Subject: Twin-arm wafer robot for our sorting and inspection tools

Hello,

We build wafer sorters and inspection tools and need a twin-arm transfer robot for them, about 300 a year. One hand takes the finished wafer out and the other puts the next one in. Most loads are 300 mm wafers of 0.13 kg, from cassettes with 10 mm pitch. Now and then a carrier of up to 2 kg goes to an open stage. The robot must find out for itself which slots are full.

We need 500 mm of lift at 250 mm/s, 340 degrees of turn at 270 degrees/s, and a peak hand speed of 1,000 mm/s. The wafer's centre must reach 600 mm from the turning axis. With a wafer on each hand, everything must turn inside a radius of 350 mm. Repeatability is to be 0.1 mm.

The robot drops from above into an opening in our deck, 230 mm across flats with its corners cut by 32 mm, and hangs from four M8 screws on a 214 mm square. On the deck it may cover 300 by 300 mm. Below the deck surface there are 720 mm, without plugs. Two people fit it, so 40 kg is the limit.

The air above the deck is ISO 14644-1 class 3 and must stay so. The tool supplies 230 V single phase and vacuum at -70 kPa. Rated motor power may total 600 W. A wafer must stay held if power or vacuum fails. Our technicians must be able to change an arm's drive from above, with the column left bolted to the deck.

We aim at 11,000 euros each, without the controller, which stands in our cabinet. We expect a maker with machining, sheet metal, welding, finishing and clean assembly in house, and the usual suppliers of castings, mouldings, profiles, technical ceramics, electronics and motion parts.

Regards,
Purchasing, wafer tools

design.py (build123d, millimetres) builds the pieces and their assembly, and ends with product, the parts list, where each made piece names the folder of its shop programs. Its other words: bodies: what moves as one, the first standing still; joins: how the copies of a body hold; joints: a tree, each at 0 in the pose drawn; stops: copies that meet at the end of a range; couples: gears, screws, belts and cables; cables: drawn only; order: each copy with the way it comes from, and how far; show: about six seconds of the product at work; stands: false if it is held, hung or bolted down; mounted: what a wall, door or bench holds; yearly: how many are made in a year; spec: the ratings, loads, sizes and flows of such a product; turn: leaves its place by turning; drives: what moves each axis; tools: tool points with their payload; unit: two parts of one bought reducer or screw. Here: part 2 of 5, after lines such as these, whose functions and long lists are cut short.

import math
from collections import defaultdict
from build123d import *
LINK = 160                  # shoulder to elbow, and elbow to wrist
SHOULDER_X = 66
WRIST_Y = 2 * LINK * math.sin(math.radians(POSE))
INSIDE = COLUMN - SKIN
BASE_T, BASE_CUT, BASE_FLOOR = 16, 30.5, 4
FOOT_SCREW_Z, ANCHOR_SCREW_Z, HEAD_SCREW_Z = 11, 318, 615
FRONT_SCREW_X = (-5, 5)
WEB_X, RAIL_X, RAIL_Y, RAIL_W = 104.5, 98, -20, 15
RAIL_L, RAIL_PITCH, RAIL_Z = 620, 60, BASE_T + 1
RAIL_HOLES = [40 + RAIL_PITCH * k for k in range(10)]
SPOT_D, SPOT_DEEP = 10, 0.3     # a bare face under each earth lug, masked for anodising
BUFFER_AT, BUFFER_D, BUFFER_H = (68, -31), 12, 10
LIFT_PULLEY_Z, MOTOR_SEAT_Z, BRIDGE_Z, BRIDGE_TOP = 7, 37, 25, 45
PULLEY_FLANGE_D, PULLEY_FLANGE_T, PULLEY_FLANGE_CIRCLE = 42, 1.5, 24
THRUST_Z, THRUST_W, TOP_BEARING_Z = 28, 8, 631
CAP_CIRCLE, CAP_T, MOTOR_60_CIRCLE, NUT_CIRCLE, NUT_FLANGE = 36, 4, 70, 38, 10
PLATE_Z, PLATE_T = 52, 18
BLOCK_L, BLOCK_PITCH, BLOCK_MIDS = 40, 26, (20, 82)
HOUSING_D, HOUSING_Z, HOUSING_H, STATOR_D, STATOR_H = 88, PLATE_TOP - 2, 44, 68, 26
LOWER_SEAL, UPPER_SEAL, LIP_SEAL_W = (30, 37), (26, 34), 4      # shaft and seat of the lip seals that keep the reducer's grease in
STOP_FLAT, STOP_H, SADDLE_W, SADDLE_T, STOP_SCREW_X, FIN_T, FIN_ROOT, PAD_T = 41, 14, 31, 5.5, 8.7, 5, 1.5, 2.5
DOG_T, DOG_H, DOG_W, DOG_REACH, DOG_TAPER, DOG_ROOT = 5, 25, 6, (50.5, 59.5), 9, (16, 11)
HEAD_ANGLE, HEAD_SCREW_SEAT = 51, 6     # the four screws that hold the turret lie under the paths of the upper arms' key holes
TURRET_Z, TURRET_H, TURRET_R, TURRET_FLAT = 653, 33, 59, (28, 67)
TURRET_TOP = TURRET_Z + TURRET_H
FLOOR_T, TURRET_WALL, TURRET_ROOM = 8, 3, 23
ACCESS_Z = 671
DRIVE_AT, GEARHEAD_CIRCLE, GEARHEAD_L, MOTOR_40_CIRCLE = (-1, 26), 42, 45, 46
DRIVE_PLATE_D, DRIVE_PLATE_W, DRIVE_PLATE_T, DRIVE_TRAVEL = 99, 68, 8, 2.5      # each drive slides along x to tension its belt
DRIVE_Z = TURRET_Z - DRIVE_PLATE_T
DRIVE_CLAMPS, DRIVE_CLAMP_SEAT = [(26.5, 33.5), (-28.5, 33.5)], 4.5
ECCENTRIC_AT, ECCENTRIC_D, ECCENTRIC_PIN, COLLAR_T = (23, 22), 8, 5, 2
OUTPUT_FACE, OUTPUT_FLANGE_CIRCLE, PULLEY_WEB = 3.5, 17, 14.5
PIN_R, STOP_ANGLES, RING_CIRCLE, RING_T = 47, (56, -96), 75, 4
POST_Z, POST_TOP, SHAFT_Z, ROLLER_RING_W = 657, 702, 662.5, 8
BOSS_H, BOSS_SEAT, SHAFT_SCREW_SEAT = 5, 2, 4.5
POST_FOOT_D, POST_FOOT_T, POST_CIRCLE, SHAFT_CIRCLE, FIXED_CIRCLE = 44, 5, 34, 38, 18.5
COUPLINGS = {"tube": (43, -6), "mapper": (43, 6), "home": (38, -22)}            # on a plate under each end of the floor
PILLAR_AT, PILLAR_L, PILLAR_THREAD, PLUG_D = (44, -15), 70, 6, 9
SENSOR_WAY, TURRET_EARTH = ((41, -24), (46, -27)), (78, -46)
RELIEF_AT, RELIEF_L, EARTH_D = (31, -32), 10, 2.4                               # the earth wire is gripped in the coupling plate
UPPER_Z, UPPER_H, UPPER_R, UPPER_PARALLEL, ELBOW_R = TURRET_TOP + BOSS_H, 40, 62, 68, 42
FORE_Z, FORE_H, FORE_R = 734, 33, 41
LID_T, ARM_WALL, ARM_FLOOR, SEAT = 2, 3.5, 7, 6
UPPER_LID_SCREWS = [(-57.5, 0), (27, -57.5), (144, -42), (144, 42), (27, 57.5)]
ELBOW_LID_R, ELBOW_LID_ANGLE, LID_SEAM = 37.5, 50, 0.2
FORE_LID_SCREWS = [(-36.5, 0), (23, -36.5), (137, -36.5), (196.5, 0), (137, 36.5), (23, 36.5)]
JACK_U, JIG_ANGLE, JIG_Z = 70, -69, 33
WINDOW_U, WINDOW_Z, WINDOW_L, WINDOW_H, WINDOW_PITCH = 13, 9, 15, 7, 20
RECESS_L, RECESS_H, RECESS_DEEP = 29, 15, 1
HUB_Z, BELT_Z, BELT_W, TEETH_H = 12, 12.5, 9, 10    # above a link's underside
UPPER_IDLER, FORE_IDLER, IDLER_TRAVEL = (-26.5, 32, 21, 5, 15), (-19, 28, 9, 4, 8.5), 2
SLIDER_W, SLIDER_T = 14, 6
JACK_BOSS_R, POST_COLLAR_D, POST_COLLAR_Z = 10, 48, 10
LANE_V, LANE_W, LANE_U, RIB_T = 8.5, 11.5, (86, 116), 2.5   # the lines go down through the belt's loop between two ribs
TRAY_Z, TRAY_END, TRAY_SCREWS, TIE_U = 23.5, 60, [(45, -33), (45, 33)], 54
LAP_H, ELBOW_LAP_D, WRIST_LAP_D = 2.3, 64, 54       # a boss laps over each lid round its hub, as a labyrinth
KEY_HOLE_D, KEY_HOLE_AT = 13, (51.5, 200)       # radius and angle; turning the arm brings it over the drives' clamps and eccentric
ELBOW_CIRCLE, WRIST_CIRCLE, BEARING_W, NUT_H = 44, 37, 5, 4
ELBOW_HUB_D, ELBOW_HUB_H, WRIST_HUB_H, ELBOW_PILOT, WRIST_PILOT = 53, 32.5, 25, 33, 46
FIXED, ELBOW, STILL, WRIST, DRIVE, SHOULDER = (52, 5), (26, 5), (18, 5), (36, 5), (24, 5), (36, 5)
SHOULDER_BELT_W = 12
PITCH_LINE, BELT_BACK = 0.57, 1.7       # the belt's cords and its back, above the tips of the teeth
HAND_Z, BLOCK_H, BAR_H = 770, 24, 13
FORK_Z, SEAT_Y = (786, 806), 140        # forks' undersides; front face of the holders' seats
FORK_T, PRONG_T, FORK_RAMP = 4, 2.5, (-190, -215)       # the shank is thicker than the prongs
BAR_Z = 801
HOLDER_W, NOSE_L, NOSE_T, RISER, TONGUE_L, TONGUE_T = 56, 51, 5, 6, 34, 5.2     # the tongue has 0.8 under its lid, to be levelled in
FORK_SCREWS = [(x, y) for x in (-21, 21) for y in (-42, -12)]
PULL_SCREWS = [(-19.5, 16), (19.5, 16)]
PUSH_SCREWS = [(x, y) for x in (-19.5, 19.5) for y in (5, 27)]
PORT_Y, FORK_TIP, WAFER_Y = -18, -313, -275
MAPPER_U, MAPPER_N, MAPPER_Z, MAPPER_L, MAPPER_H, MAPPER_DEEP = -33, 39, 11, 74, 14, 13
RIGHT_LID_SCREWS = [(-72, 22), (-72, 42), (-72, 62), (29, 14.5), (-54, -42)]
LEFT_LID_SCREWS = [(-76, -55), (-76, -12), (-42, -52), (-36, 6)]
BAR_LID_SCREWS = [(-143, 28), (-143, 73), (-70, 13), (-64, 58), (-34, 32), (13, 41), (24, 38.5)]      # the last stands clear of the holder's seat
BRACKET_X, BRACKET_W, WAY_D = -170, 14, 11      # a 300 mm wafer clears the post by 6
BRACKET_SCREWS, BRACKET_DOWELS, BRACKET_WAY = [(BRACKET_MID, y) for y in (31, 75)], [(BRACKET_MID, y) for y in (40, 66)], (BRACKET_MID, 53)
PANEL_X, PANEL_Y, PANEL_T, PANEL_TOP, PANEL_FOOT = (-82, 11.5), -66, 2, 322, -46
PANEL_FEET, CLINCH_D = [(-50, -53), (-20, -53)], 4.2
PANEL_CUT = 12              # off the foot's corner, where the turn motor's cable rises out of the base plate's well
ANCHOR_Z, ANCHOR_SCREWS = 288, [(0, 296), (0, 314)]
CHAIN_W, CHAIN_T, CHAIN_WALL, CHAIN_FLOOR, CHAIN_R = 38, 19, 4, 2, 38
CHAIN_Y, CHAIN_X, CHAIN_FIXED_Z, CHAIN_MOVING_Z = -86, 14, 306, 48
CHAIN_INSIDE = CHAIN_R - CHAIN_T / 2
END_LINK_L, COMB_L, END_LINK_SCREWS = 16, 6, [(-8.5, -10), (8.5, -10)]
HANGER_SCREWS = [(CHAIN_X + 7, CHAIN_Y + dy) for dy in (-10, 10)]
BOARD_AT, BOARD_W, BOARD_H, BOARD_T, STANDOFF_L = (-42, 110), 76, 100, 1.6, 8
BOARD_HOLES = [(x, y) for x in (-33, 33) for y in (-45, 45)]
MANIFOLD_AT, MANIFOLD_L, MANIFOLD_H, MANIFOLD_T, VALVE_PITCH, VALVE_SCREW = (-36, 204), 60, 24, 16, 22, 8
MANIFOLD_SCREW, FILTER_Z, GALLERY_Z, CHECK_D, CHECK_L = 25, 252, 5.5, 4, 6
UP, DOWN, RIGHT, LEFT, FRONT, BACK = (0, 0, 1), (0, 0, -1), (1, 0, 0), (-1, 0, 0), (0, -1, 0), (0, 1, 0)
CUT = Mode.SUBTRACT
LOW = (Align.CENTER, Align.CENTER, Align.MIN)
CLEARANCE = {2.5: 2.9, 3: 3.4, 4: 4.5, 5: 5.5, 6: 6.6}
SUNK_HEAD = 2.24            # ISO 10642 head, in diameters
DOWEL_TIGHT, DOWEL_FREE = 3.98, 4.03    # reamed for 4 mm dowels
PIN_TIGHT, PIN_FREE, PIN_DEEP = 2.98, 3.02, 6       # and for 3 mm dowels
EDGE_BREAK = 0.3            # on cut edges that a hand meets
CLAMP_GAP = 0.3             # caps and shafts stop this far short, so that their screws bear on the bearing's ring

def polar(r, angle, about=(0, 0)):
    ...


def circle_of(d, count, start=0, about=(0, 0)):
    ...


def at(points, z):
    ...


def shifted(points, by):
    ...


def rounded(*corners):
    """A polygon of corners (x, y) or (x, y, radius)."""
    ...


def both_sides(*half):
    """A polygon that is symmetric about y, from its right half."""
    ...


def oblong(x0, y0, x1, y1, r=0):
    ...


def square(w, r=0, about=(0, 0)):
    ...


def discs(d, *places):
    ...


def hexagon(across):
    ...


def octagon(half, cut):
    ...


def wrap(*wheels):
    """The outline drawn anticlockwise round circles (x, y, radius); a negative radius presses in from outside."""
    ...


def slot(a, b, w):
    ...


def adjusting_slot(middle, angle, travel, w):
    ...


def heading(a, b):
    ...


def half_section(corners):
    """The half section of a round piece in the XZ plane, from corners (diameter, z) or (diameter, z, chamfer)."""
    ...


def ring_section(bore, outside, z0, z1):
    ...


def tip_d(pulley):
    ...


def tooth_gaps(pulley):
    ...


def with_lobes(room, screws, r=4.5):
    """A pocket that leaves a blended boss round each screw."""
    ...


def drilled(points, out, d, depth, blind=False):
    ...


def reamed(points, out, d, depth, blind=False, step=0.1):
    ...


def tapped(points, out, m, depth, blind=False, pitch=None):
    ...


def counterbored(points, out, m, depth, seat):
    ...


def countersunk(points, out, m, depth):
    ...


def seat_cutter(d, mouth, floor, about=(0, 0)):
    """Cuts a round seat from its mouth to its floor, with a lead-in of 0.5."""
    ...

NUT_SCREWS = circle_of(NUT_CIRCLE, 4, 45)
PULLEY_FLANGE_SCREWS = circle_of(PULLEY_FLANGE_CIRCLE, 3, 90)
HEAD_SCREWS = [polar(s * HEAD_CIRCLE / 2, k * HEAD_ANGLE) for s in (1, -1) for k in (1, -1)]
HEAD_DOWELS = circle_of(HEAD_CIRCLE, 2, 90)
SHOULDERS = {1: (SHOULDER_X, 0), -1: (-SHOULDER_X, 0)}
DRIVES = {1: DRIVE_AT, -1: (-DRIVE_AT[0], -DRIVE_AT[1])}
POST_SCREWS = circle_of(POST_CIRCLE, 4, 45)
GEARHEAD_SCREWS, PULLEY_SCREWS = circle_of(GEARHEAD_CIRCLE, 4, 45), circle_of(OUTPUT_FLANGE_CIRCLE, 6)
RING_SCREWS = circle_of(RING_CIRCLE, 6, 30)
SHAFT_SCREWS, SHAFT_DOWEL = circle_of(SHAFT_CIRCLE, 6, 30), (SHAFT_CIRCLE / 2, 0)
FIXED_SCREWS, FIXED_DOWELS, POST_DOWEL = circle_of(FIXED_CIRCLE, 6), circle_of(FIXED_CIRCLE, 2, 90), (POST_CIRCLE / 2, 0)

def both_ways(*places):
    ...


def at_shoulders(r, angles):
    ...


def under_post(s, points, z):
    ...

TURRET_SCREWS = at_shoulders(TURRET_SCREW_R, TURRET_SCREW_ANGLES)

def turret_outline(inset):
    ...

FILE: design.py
def make_turret_floor():
    seat = POST_Z - TURRET_Z
    with BuildPart() as part:
        extrude(turret_outline(TURRET_WALL + 0.1), FLOOR_T)
        for s in (1, -1):
            seat_cutter(POST_FOOT_D + 0.04, FLOOR_T, seat, SHOULDERS[s])
            extrude(adjusting_slot(DRIVES[s], 0, DRIVE_TRAVEL, 30), FLOOR_T, mode=CUT)
            extrude(oblong(s * 38, -5.5, s * 64, 5.5, 3.2), FLOOR_T, mode=CUT)
            extrude(slot(*[(s * x, s * y) for x, y in SENSOR_WAY], PLUG_D + 1), FLOOR_T, mode=CUT)
            countersunk(under_post(s, POST_SCREWS, 0), DOWN, 4, seat)
            reamed(under_post(s, [POST_DOWEL], seat), UP, DOWEL_FREE, seat)
        for place in both_ways(*DRIVE_CLAMPS):
            extrude(adjusting_slot(place, 0, DRIVE_TRAVEL, 5.5), FLOOR_T, mode=CUT)
            extrude(Pos(Z=FLOOR_T) * adjusting_slot(place, 0, DRIVE_TRAVEL, 9.5), -DRIVE_CLAMP_SEAT, mode=CUT)
        extrude(discs(ECCENTRIC_PIN + 2 * DRIVE_TRAVEL + 0.5, *both_ways(ECCENTRIC_AT)), COLLAR_T, mode=CUT)
        drilled(at(both_ways(ECCENTRIC_AT), COLLAR_T), DOWN, ECCENTRIC_D, FLOOR_T - COLLAR_T)
        extrude(Pos(Z=FLOOR_T) * discs(SPOT_D, TURRET_EARTH), -SPOT_DEEP, mode=CUT)
        tapped(at([TURRET_EARTH], FLOOR_T - SPOT_DEEP), UP, 4, FLOOR_T - SPOT_DEEP)
        drilled(at(HEAD_SCREWS, FLOOR_T), UP, CLEARANCE[5], FLOOR_T)
        countersunk(at(TURRET_SCREWS, 0), DOWN, 4, FLOOR_T)
        reamed(at(HEAD_DOWELS, 0), DOWN, DOWEL_FREE, FLOOR_T)
        tapped(at(both_ways(PILLAR_AT), FLOOR_T), UP, 4, FLOOR_T)
    return part.part


def make_coupling_plate():
    with BuildPart() as part:
        extrude(wrap(*[(*p, PLUG_D / 2 + 2) for p in (COUPLINGS["mapper"], RELIEF_AT)], (*PILLAR_AT, 5)), LID_T)
        drilled(at([*COUPLINGS.values(), RELIEF_AT], LID_T), UP, PLUG_D - 0.1, LID_T)
        drilled(at([PILLAR_AT], LID_T), UP, 4.5, LID_T)
    return part.part


def make_drive_plate():     # carries a gearhead under the turret's floor; the eccentric's pin runs in its slot
    with BuildPart() as part:
        extrude(discs(DRIVE_PLATE_D) & oblong(-DRIVE_PLATE_W / 2, 1, DRIVE_PLATE_W / 2, DRIVE_PLATE_D, 3), DRIVE_PLATE_T)
        seat_cutter(30, 0, DRIVE_PLATE_T, DRIVE_AT)
        extrude(adjusting_slot((ECCENTRIC_AT[0], ECCENTRIC_AT[1] - DRIVE_TRAVEL / 2), 90, DRIVE_TRAVEL, ECCENTRIC_PIN + 0.1), DRIVE_PLATE_T, mode=CUT)
        countersunk(at(shifted(GEARHEAD_SCREWS, DRIVE_AT), DRIVE_PLATE_T), UP, 4, DRIVE_PLATE_T)
        tapped(at(DRIVE_CLAMPS, DRIVE_PLATE_T), UP, 5, DRIVE_PLATE_T)
    return part.part


ECCENTRIC_COLLAR, ECCENTRIC_PIN_L, DRIVER_SLOT = ECCENTRIC_PIN + 2 * DRIVE_TRAVEL, 5, (1.6, 2)
ECCENTRIC_SECTION = [(0, -ECCENTRIC_PIN_L), (ECCENTRIC_COLLAR, -ECCENTRIC_PIN_L), (ECCENTRIC_COLLAR, COLLAR_T), (ECCENTRIC_D - 0.05, COLLAR_T), (ECCENTRIC_D - 0.05, FLOOR_T, 0.4), (0, FLOOR_T)]


def make_belt_eccentric():      # a screwdriver turns it to draw the belt taut while the clamp screws are tightened
    width, deep = DRIVER_SLOT
    with BuildPart() as part:
        revolve(half_section(ECCENTRIC_SECTION), Axis.Z)
        extrude(discs(ECCENTRIC_COLLAR + 2) - discs(ECCENTRIC_PIN - 0.1, (0, -DRIVE_TRAVEL)), -ECCENTRIC_PIN_L, mode=CUT)
        extrude(Pos(Z=FLOOR_T) * oblong(-width / 2, -ECCENTRIC_D, width / 2, ECCENTRIC_D), -deep, mode=CUT)
    return part.part


SHAFT_TEETH_H = SHOULDER_BELT_W + 1
PULLEY_TEETH_Z = SHAFT_Z - DRIVE_Z - OUTPUT_FACE
PULLEY_H = PULLEY_TEETH_Z + SHAFT_TEETH_H
PULLEY_SECTION = [(8.02, 0, 0.3), (28, 0, 0.3), (28, PULLEY_TEETH_Z - 1), (41, PULLEY_TEETH_Z - 1, 0.2), (41, PULLEY_TEETH_Z), (tip_d(DRIVE), PULLEY_TEETH_Z), (tip_d(DRIVE), PULLEY_H, 0.8),
                  (24, PULLEY_H, 0.5), (24, PULLEY_WEB), (8.02, PULLEY_WEB)]


def make_gearhead_pulley():     # screwed to the gearhead's output flange, so that it has no play
    with BuildPart() as part:
        revolve(half_section(PULLEY_SECTION), Axis.Z)
        extrude(Pos(Z=PULLEY_TEETH_Z) * tooth_gaps(DRIVE), SHAFT_TEETH_H, mode=CUT)
        drilled(at(PULLEY_SCREWS, 0), DOWN, 3.4, PULLEY_WEB)
    return part.part


def make_turret_housing():
    # Each screw into the mast passes down a pillar, which it shares with the nearest screw of the floor
    pillars = [wrap((*head, 4), (*min(TURRET_SCREWS, key=lambda p: math.dist(p, head)), 4.5)) for head in HEAD_SCREWS]
    in_wall = [p for p in TURRET_SCREWS if abs(p[0]) > SHOULDER_X]
    with BuildPart() as part:
        extrude(turret_outline(0), TURRET_H)
        extrude(turret_outline(TURRET_WALL), FLOOR_T, mode=CUT)
        extrude(with_lobes(turret_outline(TURRET_WALL + 2.5), in_wall) - pillars, TURRET_ROOM, mode=CUT)
        for s in (1, -1):
            seat_cutter(66, TURRET_H, TURRET_H - ROLLER_RING_W, SHOULDERS[s])
            extrude(discs(62, SHOULDERS[s]), TURRET_H, mode=CUT)
            tapped(at(shifted(RING_SCREWS, SHOULDERS[s]), TURRET_H), UP, 3, 7, blind=True)
        drilled(at(both_ways(*DRIVE_CLAMPS, ECCENTRIC_AT), TURRET_H), UP, 9, TURRET_H - TURRET_ROOM)     # for key and screwdriver
        counterbored(at(HEAD_SCREWS, TURRET_H), UP, 5, TURRET_H - FLOOR_T, HEAD_SCREW_SEAT)
        tapped(at(TURRET_SCREWS, FLOOR_T), DOWN, 4, 9.5, blind=True)
        reamed(at(at_shoulders(PIN_R, STOP_ANGLES), TURRET_H), UP, DOWEL_TIGHT, 6, blind=True)
        tapped(at(at_shoulders(PIN_R, [0]), TURRET_H), UP, 5, TURRET_H - TURRET_ROOM, pitch=0.5)
        drilled([(0, -TURRET_FLAT[1], ACCESS_Z - TURRET_Z)], FRONT, 4.5, TURRET_WALL + 2.5)       # sight hole for the left shoulder's belt
    return part.part


SHOULDER_POST_H = POST_TOP - POST_Z
SHOULDER_POST_SECTION = [(12, 0, 1), (POST_FOOT_D, 0, 0.5), (POST_FOOT_D, POST_FOOT_T, 0.3), (25, POST_FOOT_T), (25, SHOULDER_POST_H, 0.5), (12, SHOULDER_POST_H, 0.8)]


def make_shoulder_post():
    with BuildPart() as part:
        revolve(half_section(SHOULDER_POST_SECTION), Axis.Z)
        extrude(oblong(-POST_FOOT_D, -5, 0, 5), POST_FOOT_T + 2.5, mode=CUT)
        tapped(at(POST_SCREWS, 0), DOWN, 4, POST_FOOT_T)
        tapped(at(FIXED_SCREWS, SHOULDER_POST_H), UP, 3, 7, blind=True)
        reamed(at([POST_DOWEL], 0), DOWN, DOWEL_TIGHT, POST_FOOT_T)
        reamed(at(FIXED_DOWELS, SHOULDER_POST_H), UP, PIN_TIGHT, PIN_DEEP, blind=True)
    return part.part


SHAFT_H, SHAFT_SEAT = TURRET_TOP + BOSS_SEAT - CLAMP_GAP - SHAFT_Z, TURRET_TOP - ROLLER_RING_W - SHAFT_Z
SHAFT_SECTION = [(27, 0, 0.5), (tip_d(SHOULDER), 0, 0.8), (tip_d(SHOULDER), SHAFT_TEETH_H), (60, SHAFT_TEETH_H), (60, SHAFT_SEAT - 1, 0.3), (55, SHAFT_SEAT - 1), (55, SHAFT_SEAT),
                 (50, SHAFT_SEAT), (50, SHAFT_H, 0.5), (27, SHAFT_H, 0.5)]


def make_shoulder_shaft():
    with BuildPart() as part:
        revolve(half_section(SHAFT_SECTION), Axis.Z)
        extrude(tooth_gaps(SHOULDER), SHAFT_TEETH_H, mode=CUT)
        tapped(at(SHAFT_SCREWS, SHAFT_H), UP, 4, 9, blind=True)
        reamed(at([SHAFT_DOWEL], SHAFT_H), UP, DOWEL_TIGHT, 5, blind=True)
    return part.part


BOSS_D = 57.5       # the upper arm's boss turns in the ring with a long narrow gap
RING_SECTION = [(BOSS_D + 1.5, 0, 0.3), (65.8, 0), (65.8, CLAMP_GAP), (85, CLAMP_GAP, 0.3), (85, RING_T, 0.5), (BOSS_D + 1.5, RING_T, 0.3)]


def make_bearing_clamp_ring():
    with BuildPart() as part:
        revolve(half_section(RING_SECTION), Axis.Z)
        countersunk(at(RING_SCREWS, RING_T), UP, 3, RING_T - CLAMP_GAP)
    return part.part


# ================================================================ arms
ELBOW_SCREWS, ELBOW_DOWEL = circle_of(ELBOW_CIRCLE, 6, 30), (-ELBOW_CIRCLE / 2, 0)
WRIST_SCREWS, WRIST_DOWEL = circle_of(WRIST_CIRCLE, 6, 30), (WRIST_CIRCLE / 2 - 1, 0)
ELBOW_LID_SCREWS = [polar(ELBOW_LID_R, k * ELBOW_LID_ANGLE, (LINK, 0)) for k in (1, -1)]
CHANNEL_Z, CHANNEL_W, CHANNEL = 1.5, 11, [(104, LANE_V), (122, LANE_V), (140, 0), (LINK + 2, 0)]


def upper_arm_outline(inset):
    blend = UPPER_R - 20
    return wrap((0, 0, UPPER_R - inset), (UPPER_PARALLEL, -blend, 20 - inset), (LINK, 0, ELBOW_R - inset), (UPPER_PARALLEL, blend, 20 - inset))


def forearm_outline(inset):
    return slot((0, 0), (LINK, 0), 2 * (FORE_R - inset))


def slider_sizes(idler):
    """From the idler's axis to the slider's back, to its clamp screw and to its front."""
    r = idler[1] / 2
    return idler[2], r + 12, r + 19.5


def link_features(outline, height, lid_screws, idler, side_v, tray_screws=()):
    """What both links share: belt room, post seat, lane and channel for the lines, slider groove, jack screw and lid threads."""
    top, half, play = height - LID_T, SLIDER_W / 2 + 0.1, IDLER_TRAVEL + 0.5
    (idler_v, _, _, jack, jack_z), (back, screw, front) = idler, slider_sizes(idler)
    boss_face = idler_v - back - play - 0.5
    room, jack_boss = with_lobes(outline(ARM_WALL), lid_screws), [(JACK_U, boss_face - JACK_BOSS_R)]
    if tray_screws:     # the forearm has bosses for its tray, and its jack's boss stays under the roller
        extrude(Pos(Z=TRAY_Z) * room, top, mode=CUT)
        room = with_lobes(room, tray_screws, 5.5)
        extrude(Pos(Z=SEAT + SLIDER_T - 0.5) * room, top, mode=CUT)
    extrude(Pos(Z=ARM_FLOOR) * with_lobes(room, jack_boss, JACK_BOSS_R), top, mode=CUT)
    extrude(Pos(Z=ARM_FLOOR) * discs(POST_COLLAR_D, (LINK, 0)), POST_COLLAR_Z - ARM_FLOOR)
    for v in (LANE_V - LANE_W / 2 - RIB_T / 2, LANE_V + LANE_W / 2 + RIB_T / 2):
        extrude(Pos(Z=ARM_FLOOR) * slot((LANE_U[0], v), (LANE_U[1], v), RIB_T), TRAY_Z - ARM_FLOOR)
    seat_cutter(POST_FOOT_D + 0.04, POST_COLLAR_Z, SEAT, (LINK, 0))
    for a, b in zip(CHANNEL, CHANNEL[1:]):
        extrude(Pos(Z=CHANNEL_Z) * slot(a, b, CHANNEL_W), POST_COLLAR_Z, mode=CUT)
    extrude(Pos(Z=SEAT) * oblong(JACK_U - half, idler_v - back - play, JACK_U + half, idler_v + front + play, 3.2), ARM_FLOOR - SEAT, mode=CUT)
    countersunk(at(shifted(POST_SCREWS, (LINK, 0)), 0), DOWN, 4, SEAT)
    tapped([(JACK_U, idler_v + screw, SEAT)], UP, 4, SEAT)
    tapped(at(lid_screws, top) + at(tray_screws, TRAY_Z), UP, 2.5, 7, blind=True)
    tapped([(JACK_U, side_v, jack_z)], FRONT, jack, boss_face - side_v)


def make_right_upper_arm():
    with BuildPart() as part:
        extrude(upper_arm_outline(0), UPPER_H - LID_T)
        chamfer(part.edges().group_by(Axis.Z)[0], EDGE_BREAK)
        extrude(discs(BOSS_D), -BOSS_H)
        link_features(upper_arm_outline, UPPER_H, UPPER_LID_SCREWS + ELBOW_LID_SCREWS, UPPER_IDLER, -UPPER_R)
        seat_cutter(50.04, -BOSS_H, BOSS_SEAT - BOSS_H)
        extrude(discs(27), UPPER_H, both=True, mode=CUT)
        drilled([(*polar(*KEY_HOLE_AT), ARM_FLOOR)], UP, KEY_HOLE_D, ARM_FLOOR)
        extrude(Pos(Z=3.5) * rounded((34, 20, 6), (118, 20, 6), (118, 40, 6), (68, 51, 6), (34, 51, 6)), ARM_FLOOR, mode=CUT)
        counterbored(at(SHAFT_SCREWS, ARM_FLOOR), UP, 4, ARM_FLOOR + BOSS_H - BOSS_SEAT, SHAFT_SCREW_SEAT)
        reamed(at([SHAFT_DOWEL], BOSS_SEAT - BOSS_H), DOWN, DOWEL_FREE, ARM_FLOOR + BOSS_H - BOSS_SEAT)
        reamed([(PIN_R, 0, 0)], DOWN, DOWEL_TIGHT, ARM_FLOOR)
        drilled([(*polar(ELBOW_R, JIG_ANGLE, (LINK, 0)), JIG_Z)], (*polar(1, JIG_ANGLE), 0), 4.5, ARM_WALL + 0.2)
    return part.part


def make_left_upper_arm():
    right = make_right_upper_arm()
    with BuildPart() as part:
        mirror(right, Plane.XZ)
    return part.part


WINDOW_PLANE = Plane((WINDOW_U, FORE_R - RECESS_DEEP, WINDOW_Z), x_dir=RIGHT, z_dir=BACK)


def window_outline(play=0):
    return oblong((play - WINDOW_L) / 2, (play - WINDOW_H) / 2, (WINDOW_L - play) / 2, (WINDOW_H - play) / 2, 2.2)


def recess_outline():
    """In the window's plane, whose y points down; it runs out at the link's lower edge."""
    return oblong(-RECESS_L / 2, WINDOW_Z - RECESS_H, RECESS_L / 2, WINDOW_Z + 5, 2.2)


def make_right_forearm():
    with BuildPart() as part:
        extrude(forearm_outline(0), FORE_H - LID_T)
        chamfer(part.edges().group_by(Axis.Z)[0], EDGE_BREAK)
        extrude(discs(ELBOW_LAP_D), -LAP_H)
        link_features(forearm_outline, FORE_H, FORE_LID_SCREWS, FORE_IDLER, -FORE_R, TRAY_SCREWS)
        seat_cutter(ELBOW_PILOT + 0.04, -LAP_H, ARM_FLOOR)
        extrude(Pos(Z=3.5) * oblong(58, 19.5, 128, 32, 6), ARM_FLOOR, mode=CUT)
        countersunk(at(ELBOW_SCREWS, ARM_FLOOR), UP, 4, ARM_FLOOR + LAP_H)
        reamed(at([ELBOW_DOWEL], -LAP_H), DOWN, DOWEL_FREE, ARM_FLOOR + LAP_H)
        extrude(WINDOW_PLANE * recess_outline(), RECESS_DEEP, mode=CUT)
        extrude(WINDOW_PLANE * window_outline(), -9, mode=CUT)
        tapped([(WINDOW_U + k * WINDOW_PITCH / 2, FORE_R - RECESS_DEEP, WINDOW_Z) for k in (-1, 1)], BACK, 2.5, 9)
    return part.part


def make_left_forearm():
    right = make_right_forearm()
    with BuildPart() as part:
        mirror(right, Plane.XZ)
    return part.part


def lid(outline, screws, holes=()):
    with BuildPart() as part:
        extrude(outline, LID_T)
        countersunk(at(screws, LID_T), UP, 2.5, LID_T)
        for d, places in holes:
            extrude(discs(d, *places), LID_T, mode=CUT)
    return part.part


def lid_side(way):
    """The upper arm's lid is parted under the forearm, on the elbow's axis; the long part slides out with the arm stretched."""
    return upper_arm_outline(0) & oblong(LINK + way * LID_SEAM / 2, -2 * UPPER_R, LINK + way * 2 * LINK, 2 * UPPER_R)


def make_upper_arm_lid():
    return lid(lid_side(-1), UPPER_LID_SCREWS, [(ELBOW_HUB_D + 1.5, [(LINK, 0)])])


def make_elbow_lid():
    return lid(lid_side(1), ELBOW_LID_SCREWS, [(ELBOW_HUB_D + 1.5, [(LINK, 0)])])


def make_line_tray():       # the lines' slack loop lies on it, above the forearm's belt; a tie through its slots holds the loop's end
    room, taper = with_lobes(forearm_outline(ARM_WALL + 0.3), FORE_LID_SCREWS, 4.8), TRAY_END - 8
    reach = rounded((-FORE_R, -FORE_R), (taper - 4, -FORE_R), (TRAY_END, -24, 3), (TRAY_END, 24, 3), (taper - 4, FORE_R), (-FORE_R, FORE_R))
    ties = [slot((TIE_U - 1, v), (TIE_U + 1, v), 2.5) for v in (-6, 6)]
    return lid((room & reach) - ties, TRAY_SCREWS, [(22, [(0, 0)])])


def make_forearm_lid():
    return lid(forearm_outline(0), FORE_LID_SCREWS, [(WRIST_PILOT + 1.5, [(LINK, 0)])])


FIXED_WEB = 4
FIXED_SECTION = [(12, 0, 0.8), (25.04, 0), (25.04, -3, 0.5), (33, -3, 0.5), (33, 0), (86, 0, 0.3), (86, 1), (tip_d(FIXED), 1), (tip_d(FIXED), 1 + TEETH_H),
                 (70, 1 + TEETH_H, 0.5), (70, FIXED_WEB), (12, FIXED_WEB, 0.5)]


def make_fixed_pulley():        # the arm's angular reference: two dowels time it, and six screws of class 12.9 grip with 35 N m
    with BuildPart() as part:
        revolve(half_section(FIXED_SECTION), Axis.Z)
        extrude(Pos(Z=1) * tooth_gaps(FIXED), TEETH_H, mode=CUT)
        drilled(at(FIXED_SCREWS, FIXED_WEB), UP, CLEARANCE[3], FIXED_WEB)
        reamed(at(FIXED_DOWELS, FIXED_WEB), UP, PIN_FREE, FIXED_WEB)
    return part.part


# Elbow and wrist posts stand on their seats; the hub begins HUB_RISE above. The nuts run on M17 x 1.
HUB_RISE = HUB_Z - SEAT
ELBOW_NUT_Z, WRIST_NUT_Z = HUB_RISE + ELBOW_HUB_H, HUB_RISE + WRIST_HUB_H
STILL_HUB_H = 6.5
ELBOW_POST_H, WRIST_POST_H = ELBOW_NUT_Z + NUT_H + STILL_HUB_H + TEETH_H, WRIST_NUT_Z + NUT_H
POST_FOOT = [(11, 0, 3), (POST_FOOT_D, 0, 0.5), (POST_FOOT_D, POST_FOOT_T, 0.3), (19.5, POST_FOOT_T), (19.5, HUB_RISE), (17, HUB_RISE)]
ELBOW_POST_SECTION = [*POST_FOOT, (17, ELBOW_NUT_Z + NUT_H, 0.7), (15, ELBOW_NUT_Z + NUT_H), (15, ELBOW_POST_H, 0.5), (11, ELBOW_POST_H, 0.5)]
WRIST_POST_SECTION = [*POST_FOOT, (17, WRIST_POST_H, 0.7), (11, WRIST_POST_H, 0.8)]


def make_elbow_post():
    with BuildPart() as part:
        revolve(half_section(ELBOW_POST_SECTION), Axis.Z)
        tapped(at(POST_SCREWS, 0), DOWN, 4, POST_FOOT_T)
    return part.part


def make_wrist_post():
    with BuildPart() as part:
        revolve(half_section(WRIST_POST_SECTION), Axis.Z)
        tapped(at(POST_SCREWS, 0), DOWN, 4, POST_FOOT_T)
    return part.part


NUT_SECTION = [(17, 0), (19.6, 0), (19.6, 0.5), (24, 0.5, 0.3), (24, NUT_H, 0.3), (17, NUT_H)]


def make_bearing_nut():
    with BuildPart() as part:
        revolve(half_section(NUT_SECTION), Axis.Z)
        extrude(oblong(11, -8, 14, 8) + oblong(-14, -8, -11, 8), NUT_H, mode=CUT)
    return part.part


def hub_bore(height):
    """Two 6803 seats, back to back against a shoulder, from the top down."""
    return [(26, height, 0.3), (26, height - BEARING_W), (23, height - BEARING_W), (23, BEARING_W), (26, BEARING_W), (26, 0, 0.3)]


ELBOW_FACE = FORE_Z - LAP_H - UPPER_Z - HUB_Z
ELBOW_HUB_SECTION = [(tip_d(ELBOW), 0), (tip_d(ELBOW), TEETH_H), (ELBOW_HUB_D, TEETH_H, 0.5), (ELBOW_HUB_D, ELBOW_FACE, 0.3),
                     (ELBOW_PILOT, ELBOW_FACE), (ELBOW_PILOT, ELBOW_HUB_H, 0.4), *hub_bore(ELBOW_HUB_H)]
WRIST_HUB_SECTION = [(tip_d(WRIST), 0), (tip_d(WRIST), TEETH_H), (60, TEETH_H), (60, TEETH_H + 1.5, 0.3), (WRIST_PILOT, TEETH_H + 1.5), (WRIST_PILOT, WRIST_HUB_H, 0.4), *hub_bore(WRIST_HUB_H)]
STILL_SECTION = [(15.03, 0, 0.3), (31, 0, 0.3), (31, STILL_HUB_H), (tip_d(STILL), STILL_HUB_H), (tip_d(STILL), STILL_HUB_H + TEETH_H), (15.03, STILL_HUB_H + TEETH_H, 0.3)]


def spacer_length(hub_height):
    """Shorter than the hub's shoulder by the two bearings' axial play. Each spacer is ground to suit its own hub and bearings, and stays with them:
    within 0.003 of the gap between the inner rings while these are pressed together with 120 N."""
    return hub_height - 2 * BEARING_W - 0.1


def spacer_section(hub_height, stock=0):
    top = spacer_length(hub_height) + stock
    return [(17.1, -stock, 0.3 + stock), (19.5, -stock), (19.5, top), (17.1, top, 0.3 + stock)]


def spacer(hub_height):
    with BuildPart() as part:
        revolve(half_section(spacer_section(hub_height)), Axis.Z)
    return part.part


def make_elbow_spacer():
    return spacer(ELBOW_HUB_H)


def make_wrist_spacer():
    return spacer(WRIST_HUB_H)


def make_elbow_hub():
    with BuildPart() as part:
        revolve(half_section(ELBOW_HUB_SECTION), Axis.Z)
        extrude(tooth_gaps(ELBOW), TEETH_H, mode=CUT)
        tapped(at(ELBOW_SCREWS, ELBOW_FACE), UP, 4, 8, blind=True)
        reamed(at([ELBOW_DOWEL], ELBOW_FACE), UP, DOWEL_TIGHT, 5, blind=True)
    return part.part


def make_wrist_hub():
    with BuildPart() as part:
        revolve(half_section(WRIST_HUB_SECTION), Axis.Z)
        extrude(tooth_gaps(WRIST), TEETH_H, mode=CUT)
        tapped(at(WRIST_SCREWS, WRIST_HUB_H), UP, 4, 9, blind=True)
        reamed(at([WRIST_DOWEL], WRIST_HUB_H), UP, DOWEL_TIGHT, 6, blind=True)
    return part.part


STILL_SCREW_WAYS = (RIGHT, BACK)       # loosened, they let the pulley turn on its post, to set the fork straight


def make_elbow_pulley():
    with BuildPart() as part:
        revolve(half_section(STILL_SECTION), Axis.Z)
        extrude(Pos(Z=STILL_HUB_H) * tooth_gaps(STILL), TEETH_H, mode=CUT)
        for x, y, _ in STILL_SCREW_WAYS:
            tapped([(15.5 * x, 15.5 * y, STILL_HUB_H / 2)], (x, y, 0), 4, 8.5)
    return part.part


def slider(idler):
    back, screw, front = slider_sizes(idler)
    with BuildPart() as part:
        outline = oblong(-SLIDER_W / 2, -back, SLIDER_W / 2, front, 3)
        extrude(outline, SLIDER_T)
        if back > idler[1] / 2:     # a lug behind the roller takes the jack screw
            extrude(outline & oblong(-SLIDER_W, -back, SLIDER_W, 4 - back), idler[4] - SEAT + 4)
        extrude(adjusting_slot((0, screw), 90, IDLER_TRAVEL, 4.5), SLIDER_T, mode=CUT)
        tapped([(0, 0, SLIDER_T)], UP, 5, SLIDER_T)
    return part.part


def make_idler_slider():
    return slider(FORE_IDLER)


def make_long_idler_slider():
    return slider(UPPER_IDLER)

# ================================================================ hands
# Holders, forks and bracket start at the middle of the seat's front face; each wrist block starts at its wrist axis.
SEAT_FROM_RIGHT, SEAT_FROM_LEFT = (-SHOULDER_X, SEAT_Y - WRIST_Y), (SHOULDER_X, SEAT_Y - WRIST_Y)
WRIST_FLOOR, WRIST_RECESS, HALF = 5.5, FORE_Z + HUB_Z + WRIST_HUB_H - HAND_Z, HOLDER_W / 2
MAPPER_PLANE = Plane((*polar(MAPPER_N, -45, polar(MAPPER_U, 45)), MAPPER_Z), x_dir=(1, 1, 0), z_dir=(1, -1, 0))
MAPPER_SCREWS = [(u, -MAPPER_H / 2, 1 - MAPPER_DEEP / 2 - 2) for u in (-26, 4)]
FACE_OFFSET = MAPPER_N * math.sqrt(2)       # x - y along the sensor's face
RIGHT_FRONT = SEAT_FROM_RIGHT[1]
RIGHT_BLOCK = [(RIGHT_FRONT + FACE_OFFSET, RIGHT_FRONT), (38.5, 38.5 - FACE_OFFSET, 18), (35, 17, 12), (-47, 70, 6), (-82, 70, 1), (-94, 58, 1), (-94, RIGHT_FRONT)]
POST_OUTLINE = [(BRACKET_X, 25), (BRACKET_X + BRACKET_W, 22), (BRACKET_X + BRACKET_W, 81.5), (BRACKET_X + 6, 83.5), (BRACKET_X, 78)]
BAR_OUTLINE = [POST_OUTLINE[0], (-HALF - 0.3, 0), (HALF, 0), (HALF, 57, 2), (-HALF, 57, 20), *POST_OUTLINE[3:]]
LID_OPENINGS = [(8, PULL_SCREWS), (4, PUSH_SCREWS)]


def wrist_features():
    extrude(discs(WRIST_LAP_D), -LAP_H)
    seat_cutter(WRIST_PILOT + 0.04, -LAP_H, WRIST_RECESS)
    extrude(discs(26), WRIST_FLOOR, mode=CUT)
    countersunk(at(WRIST_SCREWS, WRIST_FLOOR), UP, 4, WRIST_FLOOR - WRIST_RECESS)
    reamed(at([WRIST_DOWEL], WRIST_RECESS), DOWN, DOWEL_FREE, WRIST_FLOOR - WRIST_RECESS)


def holder_seat(reach):
    return rounded((-reach[0], -5), (reach[1], -5), (reach[1], TONGUE_L + 0.5, 3.2), (-reach[0], TONGUE_L + 0.5, 3.2))


def make_right_wrist_block():
    top, ledge, seat = BLOCK_H - LID_T, FORK_Z[0] - HAND_Z, Pos(*SEAT_FROM_RIGHT)
    room = rounded((-88, -47, 6), (-58, -47), (-58, -33, 6), (-40, -33, 6), (-29, -71.4, 3.2), (30, -12.4, 12), (28, 4, 6), (8, 27, 12), (-48, 64, 6), (-66, 64, 6), (-66, 15, 6), (-88, 15, 6))
    with BuildPart() as part:
        extrude(rounded(*RIGHT_BLOCK), top)
        chamfer(part.edges().group_by(Axis.Z)[0], EDGE_BREAK)
        extrude(Pos(Z=WRIST_FLOOR) * (room + discs(49) + seat * oblong(-8, -5, 8, TONGUE_L + 16)), top, mode=CUT)
        extrude(Pos(Z=ledge) * seat * holder_seat((HALF + 8, HALF + 0.3)), top, mode=CUT)
        wrist_features()
        extrude(MAPPER_PLANE * mapper_outline(), -MAPPER_DEEP, mode=CUT)
        countersunk([(*tuple(MAPPER_PLANE.from_local_coords(p))[:2], 0) for p in MAPPER_SCREWS], DOWN, 3, MAPPER_Z - MAPPER_H / 2)
        tapped(at(shifted(PULL_SCREWS, SEAT_FROM_RIGHT), ledge), UP, 4, 8, blind=True)
        tapped(at(RIGHT_LID_SCREWS, top), UP, 2.5, 7, blind=True)
    return part.part


def mapper_outline(play=0):
    half = (MAPPER_L - MAPPER_H) / 2
    return slot((-half, 0), (half, 0), MAPPER_H - play)


def make_right_wrist_lid():
    tab = Pos(*SEAT_FROM_RIGHT) * oblong(-HALF, -RISER, HALF, 1)
    return lid(rounded(*RIGHT_BLOCK) + tab, RIGHT_LID_SCREWS, [(d, shifted(p, SEAT_FROM_RIGHT)) for d, p in LID_OPENINGS])


def left_block_outline():
    """The foot of the bracket's post, with two flanks that run into the round end at the wrist."""
    foot, knee, end = shifted(POST_OUTLINE, SEAT_FROM_LEFT), (-43.5, -61), 28
    flanks = [polar(end, heading((0, 0), p) + way * math.degrees(math.acos(end / math.hypot(*p)))) for p, way in ((knee, 1), (foot[2], -1))]
    return rounded(*foot[:2], (*knee, 8), *flanks, *foot[2:]) + discs(2 * end)


def make_left_wrist_block():
    top, way = BAR_H - LID_T, shifted([BRACKET_WAY], SEAT_FROM_LEFT)[0]
    with BuildPart() as part:
        extrude(left_block_outline(), top)
        chamfer(part.edges().group_by(Axis.Z)[0], EDGE_BREAK)
        extrude(Pos(Z=WRIST_FLOOR) * (discs(49) + slot(way, (-60, way[1]), WAY_D) + slot((-60, way[1]), (0, 0), WAY_D)), top, mode=CUT)
        wrist_features()
        tapped(at(shifted(BRACKET_SCREWS, SEAT_FROM_LEFT), top), UP, 5, top)
        reamed(at(shifted(BRACKET_DOWELS, SEAT_FROM_LEFT), top), UP, DOWEL_TIGHT, 5, blind=True)
        tapped(at(LEFT_LID_SCREWS, top), UP, 2.5, 7, blind=True)
    return part.part


def make_left_wrist_lid():
    return lid(left_block_outline() & oblong(BRACKET_X + BRACKET_W + SHOULDER_X + 0.3, -80, 40, 40), LEFT_LID_SCREWS)


POST_H = BAR_Z - (HAND_Z + BAR_H - LID_T)


def make_bracket_post():
    with BuildPart() as part:
        extrude(rounded(*POST_OUTLINE), POST_H)
        drilled(at([BRACKET_WAY], POST_H), UP, WAY_D, POST_H)
        drilled(at(BRACKET_SCREWS, POST_H), UP, 5.5, POST_H)
        reamed(at(BRACKET_DOWELS, POST_H), UP, DOWEL_FREE, POST_H)
    return part.part


BAR_WAY = [BRACKET_WAY, (-140, BRACKET_WAY[1]), (-70, 38), (-36, 47), (-6, 47)]


def make_bracket_arm():
    top, ledge = BAR_H - LID_T, FORK_Z[1] - BAR_Z
    with BuildPart() as part:
        extrude(rounded(*BAR_OUTLINE), top)
        extrude(Pos(Z=ledge) * holder_seat((HALF + 0.3, HALF + 8)), top, mode=CUT)
        for a, b in zip(BAR_WAY, BAR_WAY[1:]):
            extrude(Pos(Z=ledge) * slot(a, b, WAY_D), top, mode=CUT)
        extrude(Pos(Z=ledge) * oblong(-18, TONGUE_L - 6, 8, 53, 4), top, mode=CUT)
        extrude(oblong(-8, -8, 8, TONGUE_L, 4), top, mode=CUT)
        extrude(slot(BRACKET_WAY, (BRACKET_WAY[0] + 4, BRACKET_WAY[1]), WAY_D), top, mode=CUT)
        counterbored(at(BRACKET_SCREWS, top), UP, 5, top, 5.5)
        reamed(at(BRACKET_DOWELS, 0), DOWN, DOWEL_FREE, 5.5, blind=True)
        tapped(at(PULL_SCREWS, ledge), UP, 4, ledge)
        tapped(at(BAR_LID_SCREWS, top), UP, 2.5, 7, blind=True)
    return part.part


def make_bracket_lid():
    return lid(rounded(*BAR_OUTLINE) + oblong(-HALF, -RISER, HALF, 1), BAR_LID_SCREWS, LID_OPENINGS)


NOSE_TIP_T, NOSE_FLAT, PASSAGE_Z, GLAND_D, GLAND_DEEP, PULL_SEAT = 3.8, 24, -2.5, 6.3, 0.75, 1.4
CLAMP_FRONT_T, CLAMP_REAR_T, CLAMP_L = 2.5, 4, NOSE_L - RISER - 0.3


def make_fork_holder():
    """The fork's underside lies at z = 0."""
    side = rounded((-NOSE_L, -NOSE_TIP_T), (-NOSE_FLAT, -NOSE_T), (0, -NOSE_T), (0, 0), (TONGUE_L, 0), (TONGUE_L, TONGUE_T), (-RISER, TONGUE_T),
                   (-RISER, FORK_T - 0.2), (-NOSE_L, FORK_T - 0.2))
    with BuildPart() as part:
        extrude(Plane.YZ * side, HALF, both=True)
        fillet(part.edges().filter_by(Axis.Z).group_by(Axis.Y)[-1], 4)
        extrude(oblong(-26.1, -NOSE_L - 10, 26.1, -RISER, 3.2), FORK_T, mode=CUT)
        extrude(oblong(-8, 0, 8, TONGUE_L + 10, 3.2), TONGUE_T, mode=CUT)
        extrude(discs(GLAND_D, (0, PORT_Y)), -GLAND_DEEP, mode=CUT)
        drilled([(0, PORT_Y, -GLAND_DEEP)], UP, 3, 0.9 - PASSAGE_Z - GLAND_DEEP, blind=True)
        drilled([(0, 0, PASSAGE_Z)], BACK, 2.5, -PORT_Y, blind=True)
        tapped([(0, 0, PASSAGE_Z)], BACK, 3, 5, blind=True)
        tapped(at(FORK_SCREWS, 0), UP, 3, NOSE_T)
        counterbored(at(PULL_SCREWS, TONGUE_T), UP, 4, TONGUE_T, PULL_SEAT)
        tapped(at(PUSH_SCREWS, TONGUE_T), UP, 3, TONGUE_T)
    return part.part


def clamp_top(y):
    return CLAMP_FRONT_T + (CLAMP_REAR_T - CLAMP_FRONT_T) * (y + NOSE_L) / CLAMP_L


def clamp_head_z(y):
    return round(clamp_top(y) - 0.2, 1)


def make_fork_clamp():
    with BuildPart() as part:
        extrude(Plane.YZ * rounded((-NOSE_L, 0), (CLAMP_L - NOSE_L, 0), (CLAMP_L - NOSE_L, CLAMP_REAR_T), (-NOSE_L, CLAMP_FRONT_T)), HALF, both=True)
        for x, y in FORK_SCREWS:
            countersunk([(x, y, clamp_head_z(y))], UP, 3, clamp_head_z(y))
    return part.part


# ================================================================ services
# Pieces on the service panel are drawn lying on it: x across, y up the column, z toward the front cover.
MANIFOLD_SCREWS = [(-MANIFOLD_SCREW, -7), (MANIFOLD_SCREW, 7)]
VALVES = {1: VALVE_PITCH / 2, -1: -VALVE_PITCH / 2}
VALVE_SCREWS = [(-4, -VALVE_SCREW), (4, VALVE_SCREW)]
FILTER_SCREWS = {s: (MANIFOLD_AT[0] + x + s * 11, FILTER_Z) for s, x in VALVES.items()}
PANEL_NUTS = shifted(MANIFOLD_SCREWS, MANIFOLD_AT) + list(FILTER_SCREWS.values())
PANEL_STANDOFFS = shifted(BOARD_HOLES, BOARD_AT)


def make_service_panel():
    (x0, x1), back = PANEL_X, PANEL_Y + PANEL_T
    side = rounded((PANEL_FOOT, BASE_T), (PANEL_FOOT, BASE_T + PANEL_T), (back, BASE_T + PANEL_T, PANEL_T), (back, PANEL_TOP), (PANEL_Y, PANEL_TOP), (PANEL_Y, BASE_T, 2 * PANEL_T))
    with BuildPart() as part:
        extrude(Plane.YZ.offset(x0) * side, x1 - x0)
        chamfer(part.edges().filter_by(Axis.Z).group_by(Axis.Y)[-1].sort_by(Axis.X)[-1], PANEL_CUT)
        drilled(at(PANEL_FEET, BASE_T + PANEL_T), UP, 4.5, PANEL_T)
        drilled([(x, PANEL_Y, z) for x, z in PANEL_NUTS + PANEL_STANDOFFS], FRONT, CLINCH_D, PANEL_T)
        drilled([(x, PANEL_Y, z) for x, z in ANCHOR_SCREWS], FRONT, 3.4, PANEL_T)
    return part.part


def make_cable_anchor():        # carries the chain's fixed end; above its pivot it steps back from the arch
    face, half = CHAIN_X - CHAIN_INSIDE, 8
    with BuildPart() as part:
        extrude(oblong(face, -INSIDE, half, PANEL_Y, 1), PANEL_TOP - ANCHOR_Z)
        extrude(Pos(Z=CHAIN_FIXED_Z - ANCHOR_Z) * oblong(face - 1, -INSIDE - 1, -half, PANEL_Y + 1), PANEL_TOP, mode=CUT)
        tapped([(x, -INSIDE, ANCHOR_SCREW_Z - ANCHOR_Z) for x in FRONT_SCREW_X], FRONT, 3, 6, blind=True)
        tapped([(x, PANEL_Y, z - ANCHOR_Z) for x, z in ANCHOR_SCREWS], BACK, 3, 7, blind=True)
        tapped([(face, CHAIN_Y + y, CHAIN_FIXED_Z + z - ANCHOR_Z) for y, z in END_LINK_SCREWS], LEFT, 3, 7, blind=True)
    return part.part


HANGER_Z = CHAIN_MOVING_Z - END_LINK_L


def make_chain_hanger():        # carries the chain's moving end under the carriage
    face = CHAIN_X + CHAIN_INSIDE
    with BuildPart() as part:
        extrude(oblong(CHAIN_X, CHAIN_Y - CHAIN_W / 2, face, CHAIN_Y + CHAIN_W / 2, 2), PLATE_Z - HANGER_Z)
        tapped(at(HANGER_SCREWS, PLATE_Z - HANGER_Z), UP, 4, 8, blind=True)
        tapped([(face, CHAIN_Y + y, CHAIN_MOVING_Z + z - HANGER_Z) for y, z in END_LINK_SCREWS], RIGHT, 3, 7, blind=True)
    return part.part


def make_vacuum_manifold():
    with BuildPart() as part:
        extrude(oblong(-MANIFOLD_L / 2, -MANIFOLD_H / 2, MANIFOLD_L / 2, MANIFOLD_H / 2, 2), MANIFOLD_T)
        for x in VALVES.values():
            extrude(Pos(Z=MANIFOLD_T) * discs(GLAND_D, (x, 0)), -GLAND_DEEP, mode=CUT)
            drilled([(x, 0, MANIFOLD_T - GLAND_DEEP)], UP, 2.5, MANIFOLD_T - GLAND_DEEP - GALLERY_Z, blind=True)
            reamed([(x, 0, MANIFOLD_T - GLAND_DEEP)], UP, CHECK_D - 0.02, CHECK_L, blind=True)
            tapped(at(shifted(VALVE_SCREWS, (x, 0)), MANIFOLD_T), UP, 3, 7, blind=True)
        drilled([(MANIFOLD_L / 2, 0, GALLERY_Z)], RIGHT, 4.2, MANIFOLD_L / 2 + VALVE_PITCH / 2 + 2, blind=True)
        tapped([(MANIFOLD_L / 2, 0, GALLERY_Z)], RIGHT, 5, 6, blind=True)
        drilled(at(MANIFOLD_SCREWS, MANIFOLD_T), UP, 3.4, MANIFOLD_T)
    return part.part


def make_interface_board():
    with BuildPart() as part:
        extrude(oblong(-BOARD_W / 2, -BOARD_H / 2, BOARD_W / 2, BOARD_H / 2), BOARD_T)
        drilled(at(BOARD_HOLES, BOARD_T), UP, 3.2, BOARD_T)
    return part.part


# ================================================================ standard parts
KEY = {2.5: 2, 3: 2.5, 4: 3, 5: 4}
SMALL_KEY = {2.5: 1.5, 3: 2, 4: 2.5, 5: 3}


def shank(m, length):
    return [(0, -length), (m, -length, 0.12 * m)]


def make_cap_screw(m, length):      # ISO 4762
    head = {3: 5.5, 4: 7, 5: 8.5}[m]
    with BuildPart() as part:
        revolve(half_section([*shank(m, length), (m, 0), (head, 0), (head, m, 0.1 * m), (0, m)]), Axis.Z)
        extrude(Pos(Z=m) * hexagon(KEY[m]), -0.55 * m, mode=CUT)
    return part.part


def make_countersunk_screw(m, length):      # ISO 10642
    with BuildPart() as part:
        revolve(half_section([*shank(m, length), (m, -0.62 * m), (SUNK_HEAD * m, 0), (0, 0)]), Axis.Z)
        extrude(hexagon(SMALL_KEY[m]), -0.44 * m, mode=CUT)
    return part.part


def make_button_screw(m, length):       # ISO 7380
    with BuildPart() as part:
        revolve(half_section([*shank(m, length), (m, 0), (1.9 * m, 0), (1.9 * m, 0.08 * m), (1.73 * m, 0.22 * m), (0.8 * m, 0.55 * m), (0, 0.55 * m)]), Axis.Z)
        extrude(Pos(Z=0.55 * m) * hexagon(SMALL_KEY[m]), -0.35 * m, mode=CUT)
    return part.part


def make_set_screw(m, length):      # ISO 4026
    with BuildPart() as part:
        revolve(half_section([*shank(m, length), (m, 0), (0, 0)]), Axis.Z)
        extrude(hexagon(m / 2), -2, mode=CUT)
    return part.part


def make_dowel(d, length):      # ISO 2338
    with BuildPart() as part:
        revolve(half_section([(0, 0), (d, 0, 0.4), (d, length, 0.4), (0, length)]), Axis.Z)
    return part.part


def make_ring(bore, outside, width):
    with BuildPart() as part:
        revolve(ring_section(bore, outside, 0, width), Axis.Z)
    return part.part


def make_inner_ring(bore, split, width):
    return make_ring(bore, split, width)


def make_outer_ring(split, outside, width):
    with BuildPart() as part:
        revolve(half_section([(split + 0.5, 0), (outside, 0, 0.3), (outside, width, 0.3), (split + 0.5, width)]), Axis.Z)
    return part.part


def make_locknut():     # ISO 4035, M12 x 1
    with BuildPart() as part:
        extrude(hexagon(18), 6)
        revolve(half_section([(12, 0), (18, 0), (21, 1.2), (21, 4.8), (18, 6), (12, 6)]), Axis.Z, mode=Mode.INTERSECT)
    return part.part


def make_nut():     # ISO 4032, M5
    with BuildPart() as part:
        extrude(hexagon(8), 4.7)
        revolve(half_section([(5, 0), (8, 0), (9.4, 0.55), (9.4, 4.15), (8, 4.7), (5, 4.7)]), Axis.Z, mode=Mode.INTERSECT)
    return part.part


KEYWAY = {10: (3, 1.8, 1.4), 14: (5, 3, 2.3)}       # DIN 6885, by shaft: key width, depth in the shaft, depth in the hub
KEY_L, KEY_Z = 10, 7


def key_shape(d, z):
    """The outline of a key where it lies on the floor of its keyway, on the -x side of a shaft."""
    width, deep, _ = KEYWAY[d]
    return Plane((deep - d / 2, 0, z), x_dir=UP, z_dir=LEFT) * adjusting_slot((0, 0), 0, (KEY_L - width) / 2, width)


def make_key(d):
    with BuildPart() as part:
        extrude(key_shape(d, KEY_Z), KEYWAY[d][0])
    return part.part


def make_clinch_nut():
    with BuildPart() as part:
        revolve(half_section([(3, -0.9), (4.2, -0.9), (4.2, 0), (6.3, 0), (6.3, 1.5), (3, 1.5)]), Axis.Z)
    return part.part


def make_o_ring():      # 4 x 1
    with BuildPart() as part:
        Torus(2.5, 0.5)
    return part.part


def make_buffer():
    with BuildPart() as part:
        Cylinder(BUFFER_D / 2, BUFFER_H, align=LOW)
    return part.part


PAD_W = 9.5


def make_stop_buffer():
    with BuildPart() as part:
        extrude(oblong(-PAD_T / 2, DOG_REACH[1] - PAD_W, PAD_T / 2, DOG_REACH[1]), STOP_H)
    return part.part


def make_lip_seal(shaft, seat):     # its open side faces +z; the lip is 0.3 smaller than the shaft
    with BuildPart() as part:
        revolve(half_section([(shaft + 1.5, 0), (seat + 0.1, 0, 0.3), (seat + 0.1, LIP_SEAL_W), (seat - 2, LIP_SEAL_W), (seat - 2, 1), (shaft + 2.6, 1), (shaft + 2, 3.2), (shaft + 0.6, 3.2), (shaft - 0.3, 2.4)]), Axis.Z)
    return part.part


# ================================================================ bought units
def rail_section(play):
    w = RAIL_W / 2 + play
    return both_sides((w, 0), (w, 4), (w - 1.5, 5.5), (w - 1.5, 7), (w, 8.5), (w, 12.5 + play))


def make_guide_rail():      # size 15 profile rail; y is its height, z its length
    with BuildPart() as part:
        extrude(rail_section(0), RAIL_L)
        with Locations(*[Plane((0, 12.5, z), z_dir=BACK).location for z in RAIL_HOLES]):
            CounterBoreHole(2.25, 3.75, 5.3, 12.5)
    return part.part


def make_guide_block():     # short type
    with BuildPart() as part:
        extrude(oblong(-17, 4.5, 17, 24), 11.5, both=True)
        extrude(oblong(-16.5, 4.5, 16.5, 23), BLOCK_L / 2, both=True)
        extrude(rail_section(0.05), BLOCK_L, both=True, mode=CUT)
        with Locations(Plane((0, 24, 0), x_dir=RIGHT, z_dir=BACK)):
            with GridLocations(BLOCK_PITCH, 0, 2, 1):
                Hole(2, 6)
    return part.part


def make_ball_screw():      # 16 x 10, ends machined by its maker; z as in the column
    collar = THRUST_Z + 2 * THRUST_W
    with BuildPart() as part:
        revolve(half_section([(0, LIFT_PULLEY_Z), (10, LIFT_PULLEY_Z, 0.5), (10, 21), (12, 21, 0.5), (12, collar), (16, collar), (16, TOP_BEARING_Z - 2), (13, TOP_BEARING_Z - 2),
                              (13, TOP_BEARING_Z), (10, TOP_BEARING_Z), (10, TOP_BEARING_Z + 6, 0.5), (0, TOP_BEARING_Z + 6)]), Axis.Z)
        extrude(oblong(4.5, -5, 6, 5), 20, mode=CUT)
        extrude(key_shape(10, LIFT_PULLEY_Z + KEY_Z), 5, mode=CUT)
    return part.part


def make_ball_nut():        # DIN 69051 form B, its flange tapped to order
    with BuildPart() as part:
        extrude(discs(48) & oblong(-30, -20, 30, 20), NUT_FLANGE)
        Cylinder(14, 47, align=LOW)
        Hole(8.05, 47)
        extrude(discs(5, *NUT_SCREWS), NUT_FLANGE, mode=CUT)
    return part.part


LIFT_MOTOR_L, ARM_MOTOR_L, PLUG_L = 110, 72, 10
MOTOR_PLUGS = {"power": (-8, 0), "encoder": (8, 0), "brake": (0, 13)}


def servo_case(frame, corner, pilot, circle, bolt, bolts, length, shaft, plugs):
    """A servo motor whose flange face is z = 0; the body lies above, the encoder cap at its end, with keyed sockets and their plugs."""
    places = circle_of(circle, bolts, 45)
    with BuildPart() as part:
        extrude(square(frame) & discs(corner), 6)
        extrude(Pos(Z=6) * (octagon(frame / 2, frame / 5) - discs(2 * bolt + 1, *circle_of(circle, 4, 45))), length - 26)
        Cylinder(frame / 2 - 2, length, align=LOW)
        extrude(Pos(Z=length) * discs(PLUG_D, *[MOTOR_PLUGS[name] for name in plugs]), PLUG_L)
        extrude(discs(pilot), -2.5)
        extrude(discs(CLEARANCE[bolt], *places), 6, mode=CUT)
        extrude(Pos(Z=-3) * discs(shaft + 0.1), 33, mode=CUT)
    return part.part


def make_lift_motor():      # 60 mm frame
    return servo_case(60, 79, 50, MOTOR_60_CIRCLE, 5, 4, LIFT_MOTOR_L, 14, ("power", "encoder", "brake"))


def make_arm_motor():       # 40 mm frame
    return servo_case(40, 54, 30, MOTOR_40_CIRCLE, 4, 2, ARM_MOTOR_L, 8, ("power", "encoder"))


def make_motor_shaft(d, length):
    with BuildPart() as part:
        revolve(half_section([(0, -length), (d, -length, 0.5), (d, 29.9), (0, 29.9)]), Axis.Z)
        extrude(Pos(Z=-length) * oblong(d / 2 - 0.5, -d, d, d), 20, mode=CUT)
        if d in KEYWAY:
            extrude(key_shape(d, KEY_Z - length), 5, mode=CUT)
    return part.part


def make_drive_pulley(bore):        # 24 teeth, 5M, upper flange, keyway, M4 set screw, three threads for the lower flange
    (width, _, deep), low = KEYWAY[bore], PULLEY_FLANGE_T
    with BuildPart() as part:
        revolve(half_section([(bore + 0.02, low, 0.5), (tip_d(DRIVE), low, 0.3), (tip_d(DRIVE), 12.5), (PULLEY_FLANGE_D, 12.5), (PULLEY_FLANGE_D, 14), (bore + 0.02, 14, 0.5)]), Axis.Z)
        extrude(Pos(Z=low) * tooth_gaps(DRIVE), 12.5 - low, mode=CUT)
        extrude(Pos(Z=low) * discs(3, *PULLEY_FLANGE_SCREWS), 8, mode=CUT)
        extrude(Plane.YZ * discs(4, (0, 7)), 21, mode=CUT)
        extrude(oblong(-bore / 2 - deep, -width / 2 - 0.01, 0, width / 2 + 0.01), 14, mode=CUT)
    return part.part


def make_belt(first, second, apart, idler=None, width=BELT_W):
    """The back of a toothed belt, lying on the tips of its pulleys' teeth."""
    def path(out):
        wheels = [(0, 0, tip_d(first) / 2 + out), (apart, 0, tip_d(second) / 2 + out)]
        if idler:
            wheels.insert(1, (JACK_U, idler[0], out - BELT_BACK - idler[1] / 2))
        return wrap(*wheels)

    with BuildPart() as part:
        extrude(path(BELT_BACK) - path(0), width / 2, both=True)
    return part.part


IDLER_THREAD = 5.5


def make_idler_stud():
    with BuildPart() as part:
        revolve(half_section([*shank(5, IDLER_THREAD), (5, 0), (9, 0), (9, 0.4), (7, 0.4), (7, 9.6), (9, 9.6), (9, 11, 0.3), (0, 11)]), Axis.Z)
        extrude(Pos(Z=11) * hexagon(3), -2.5, mode=CUT)
    return part.part


def make_turn_stator():
    with BuildPart() as part:
        revolve(half_section([(43, 0), (64, 0), (64, 5), (STATOR_D, 5), (STATOR_D, STATOR_H), (41, STATOR_H), (41, 5), (43, 5)]), Axis.Z)
    return part.part
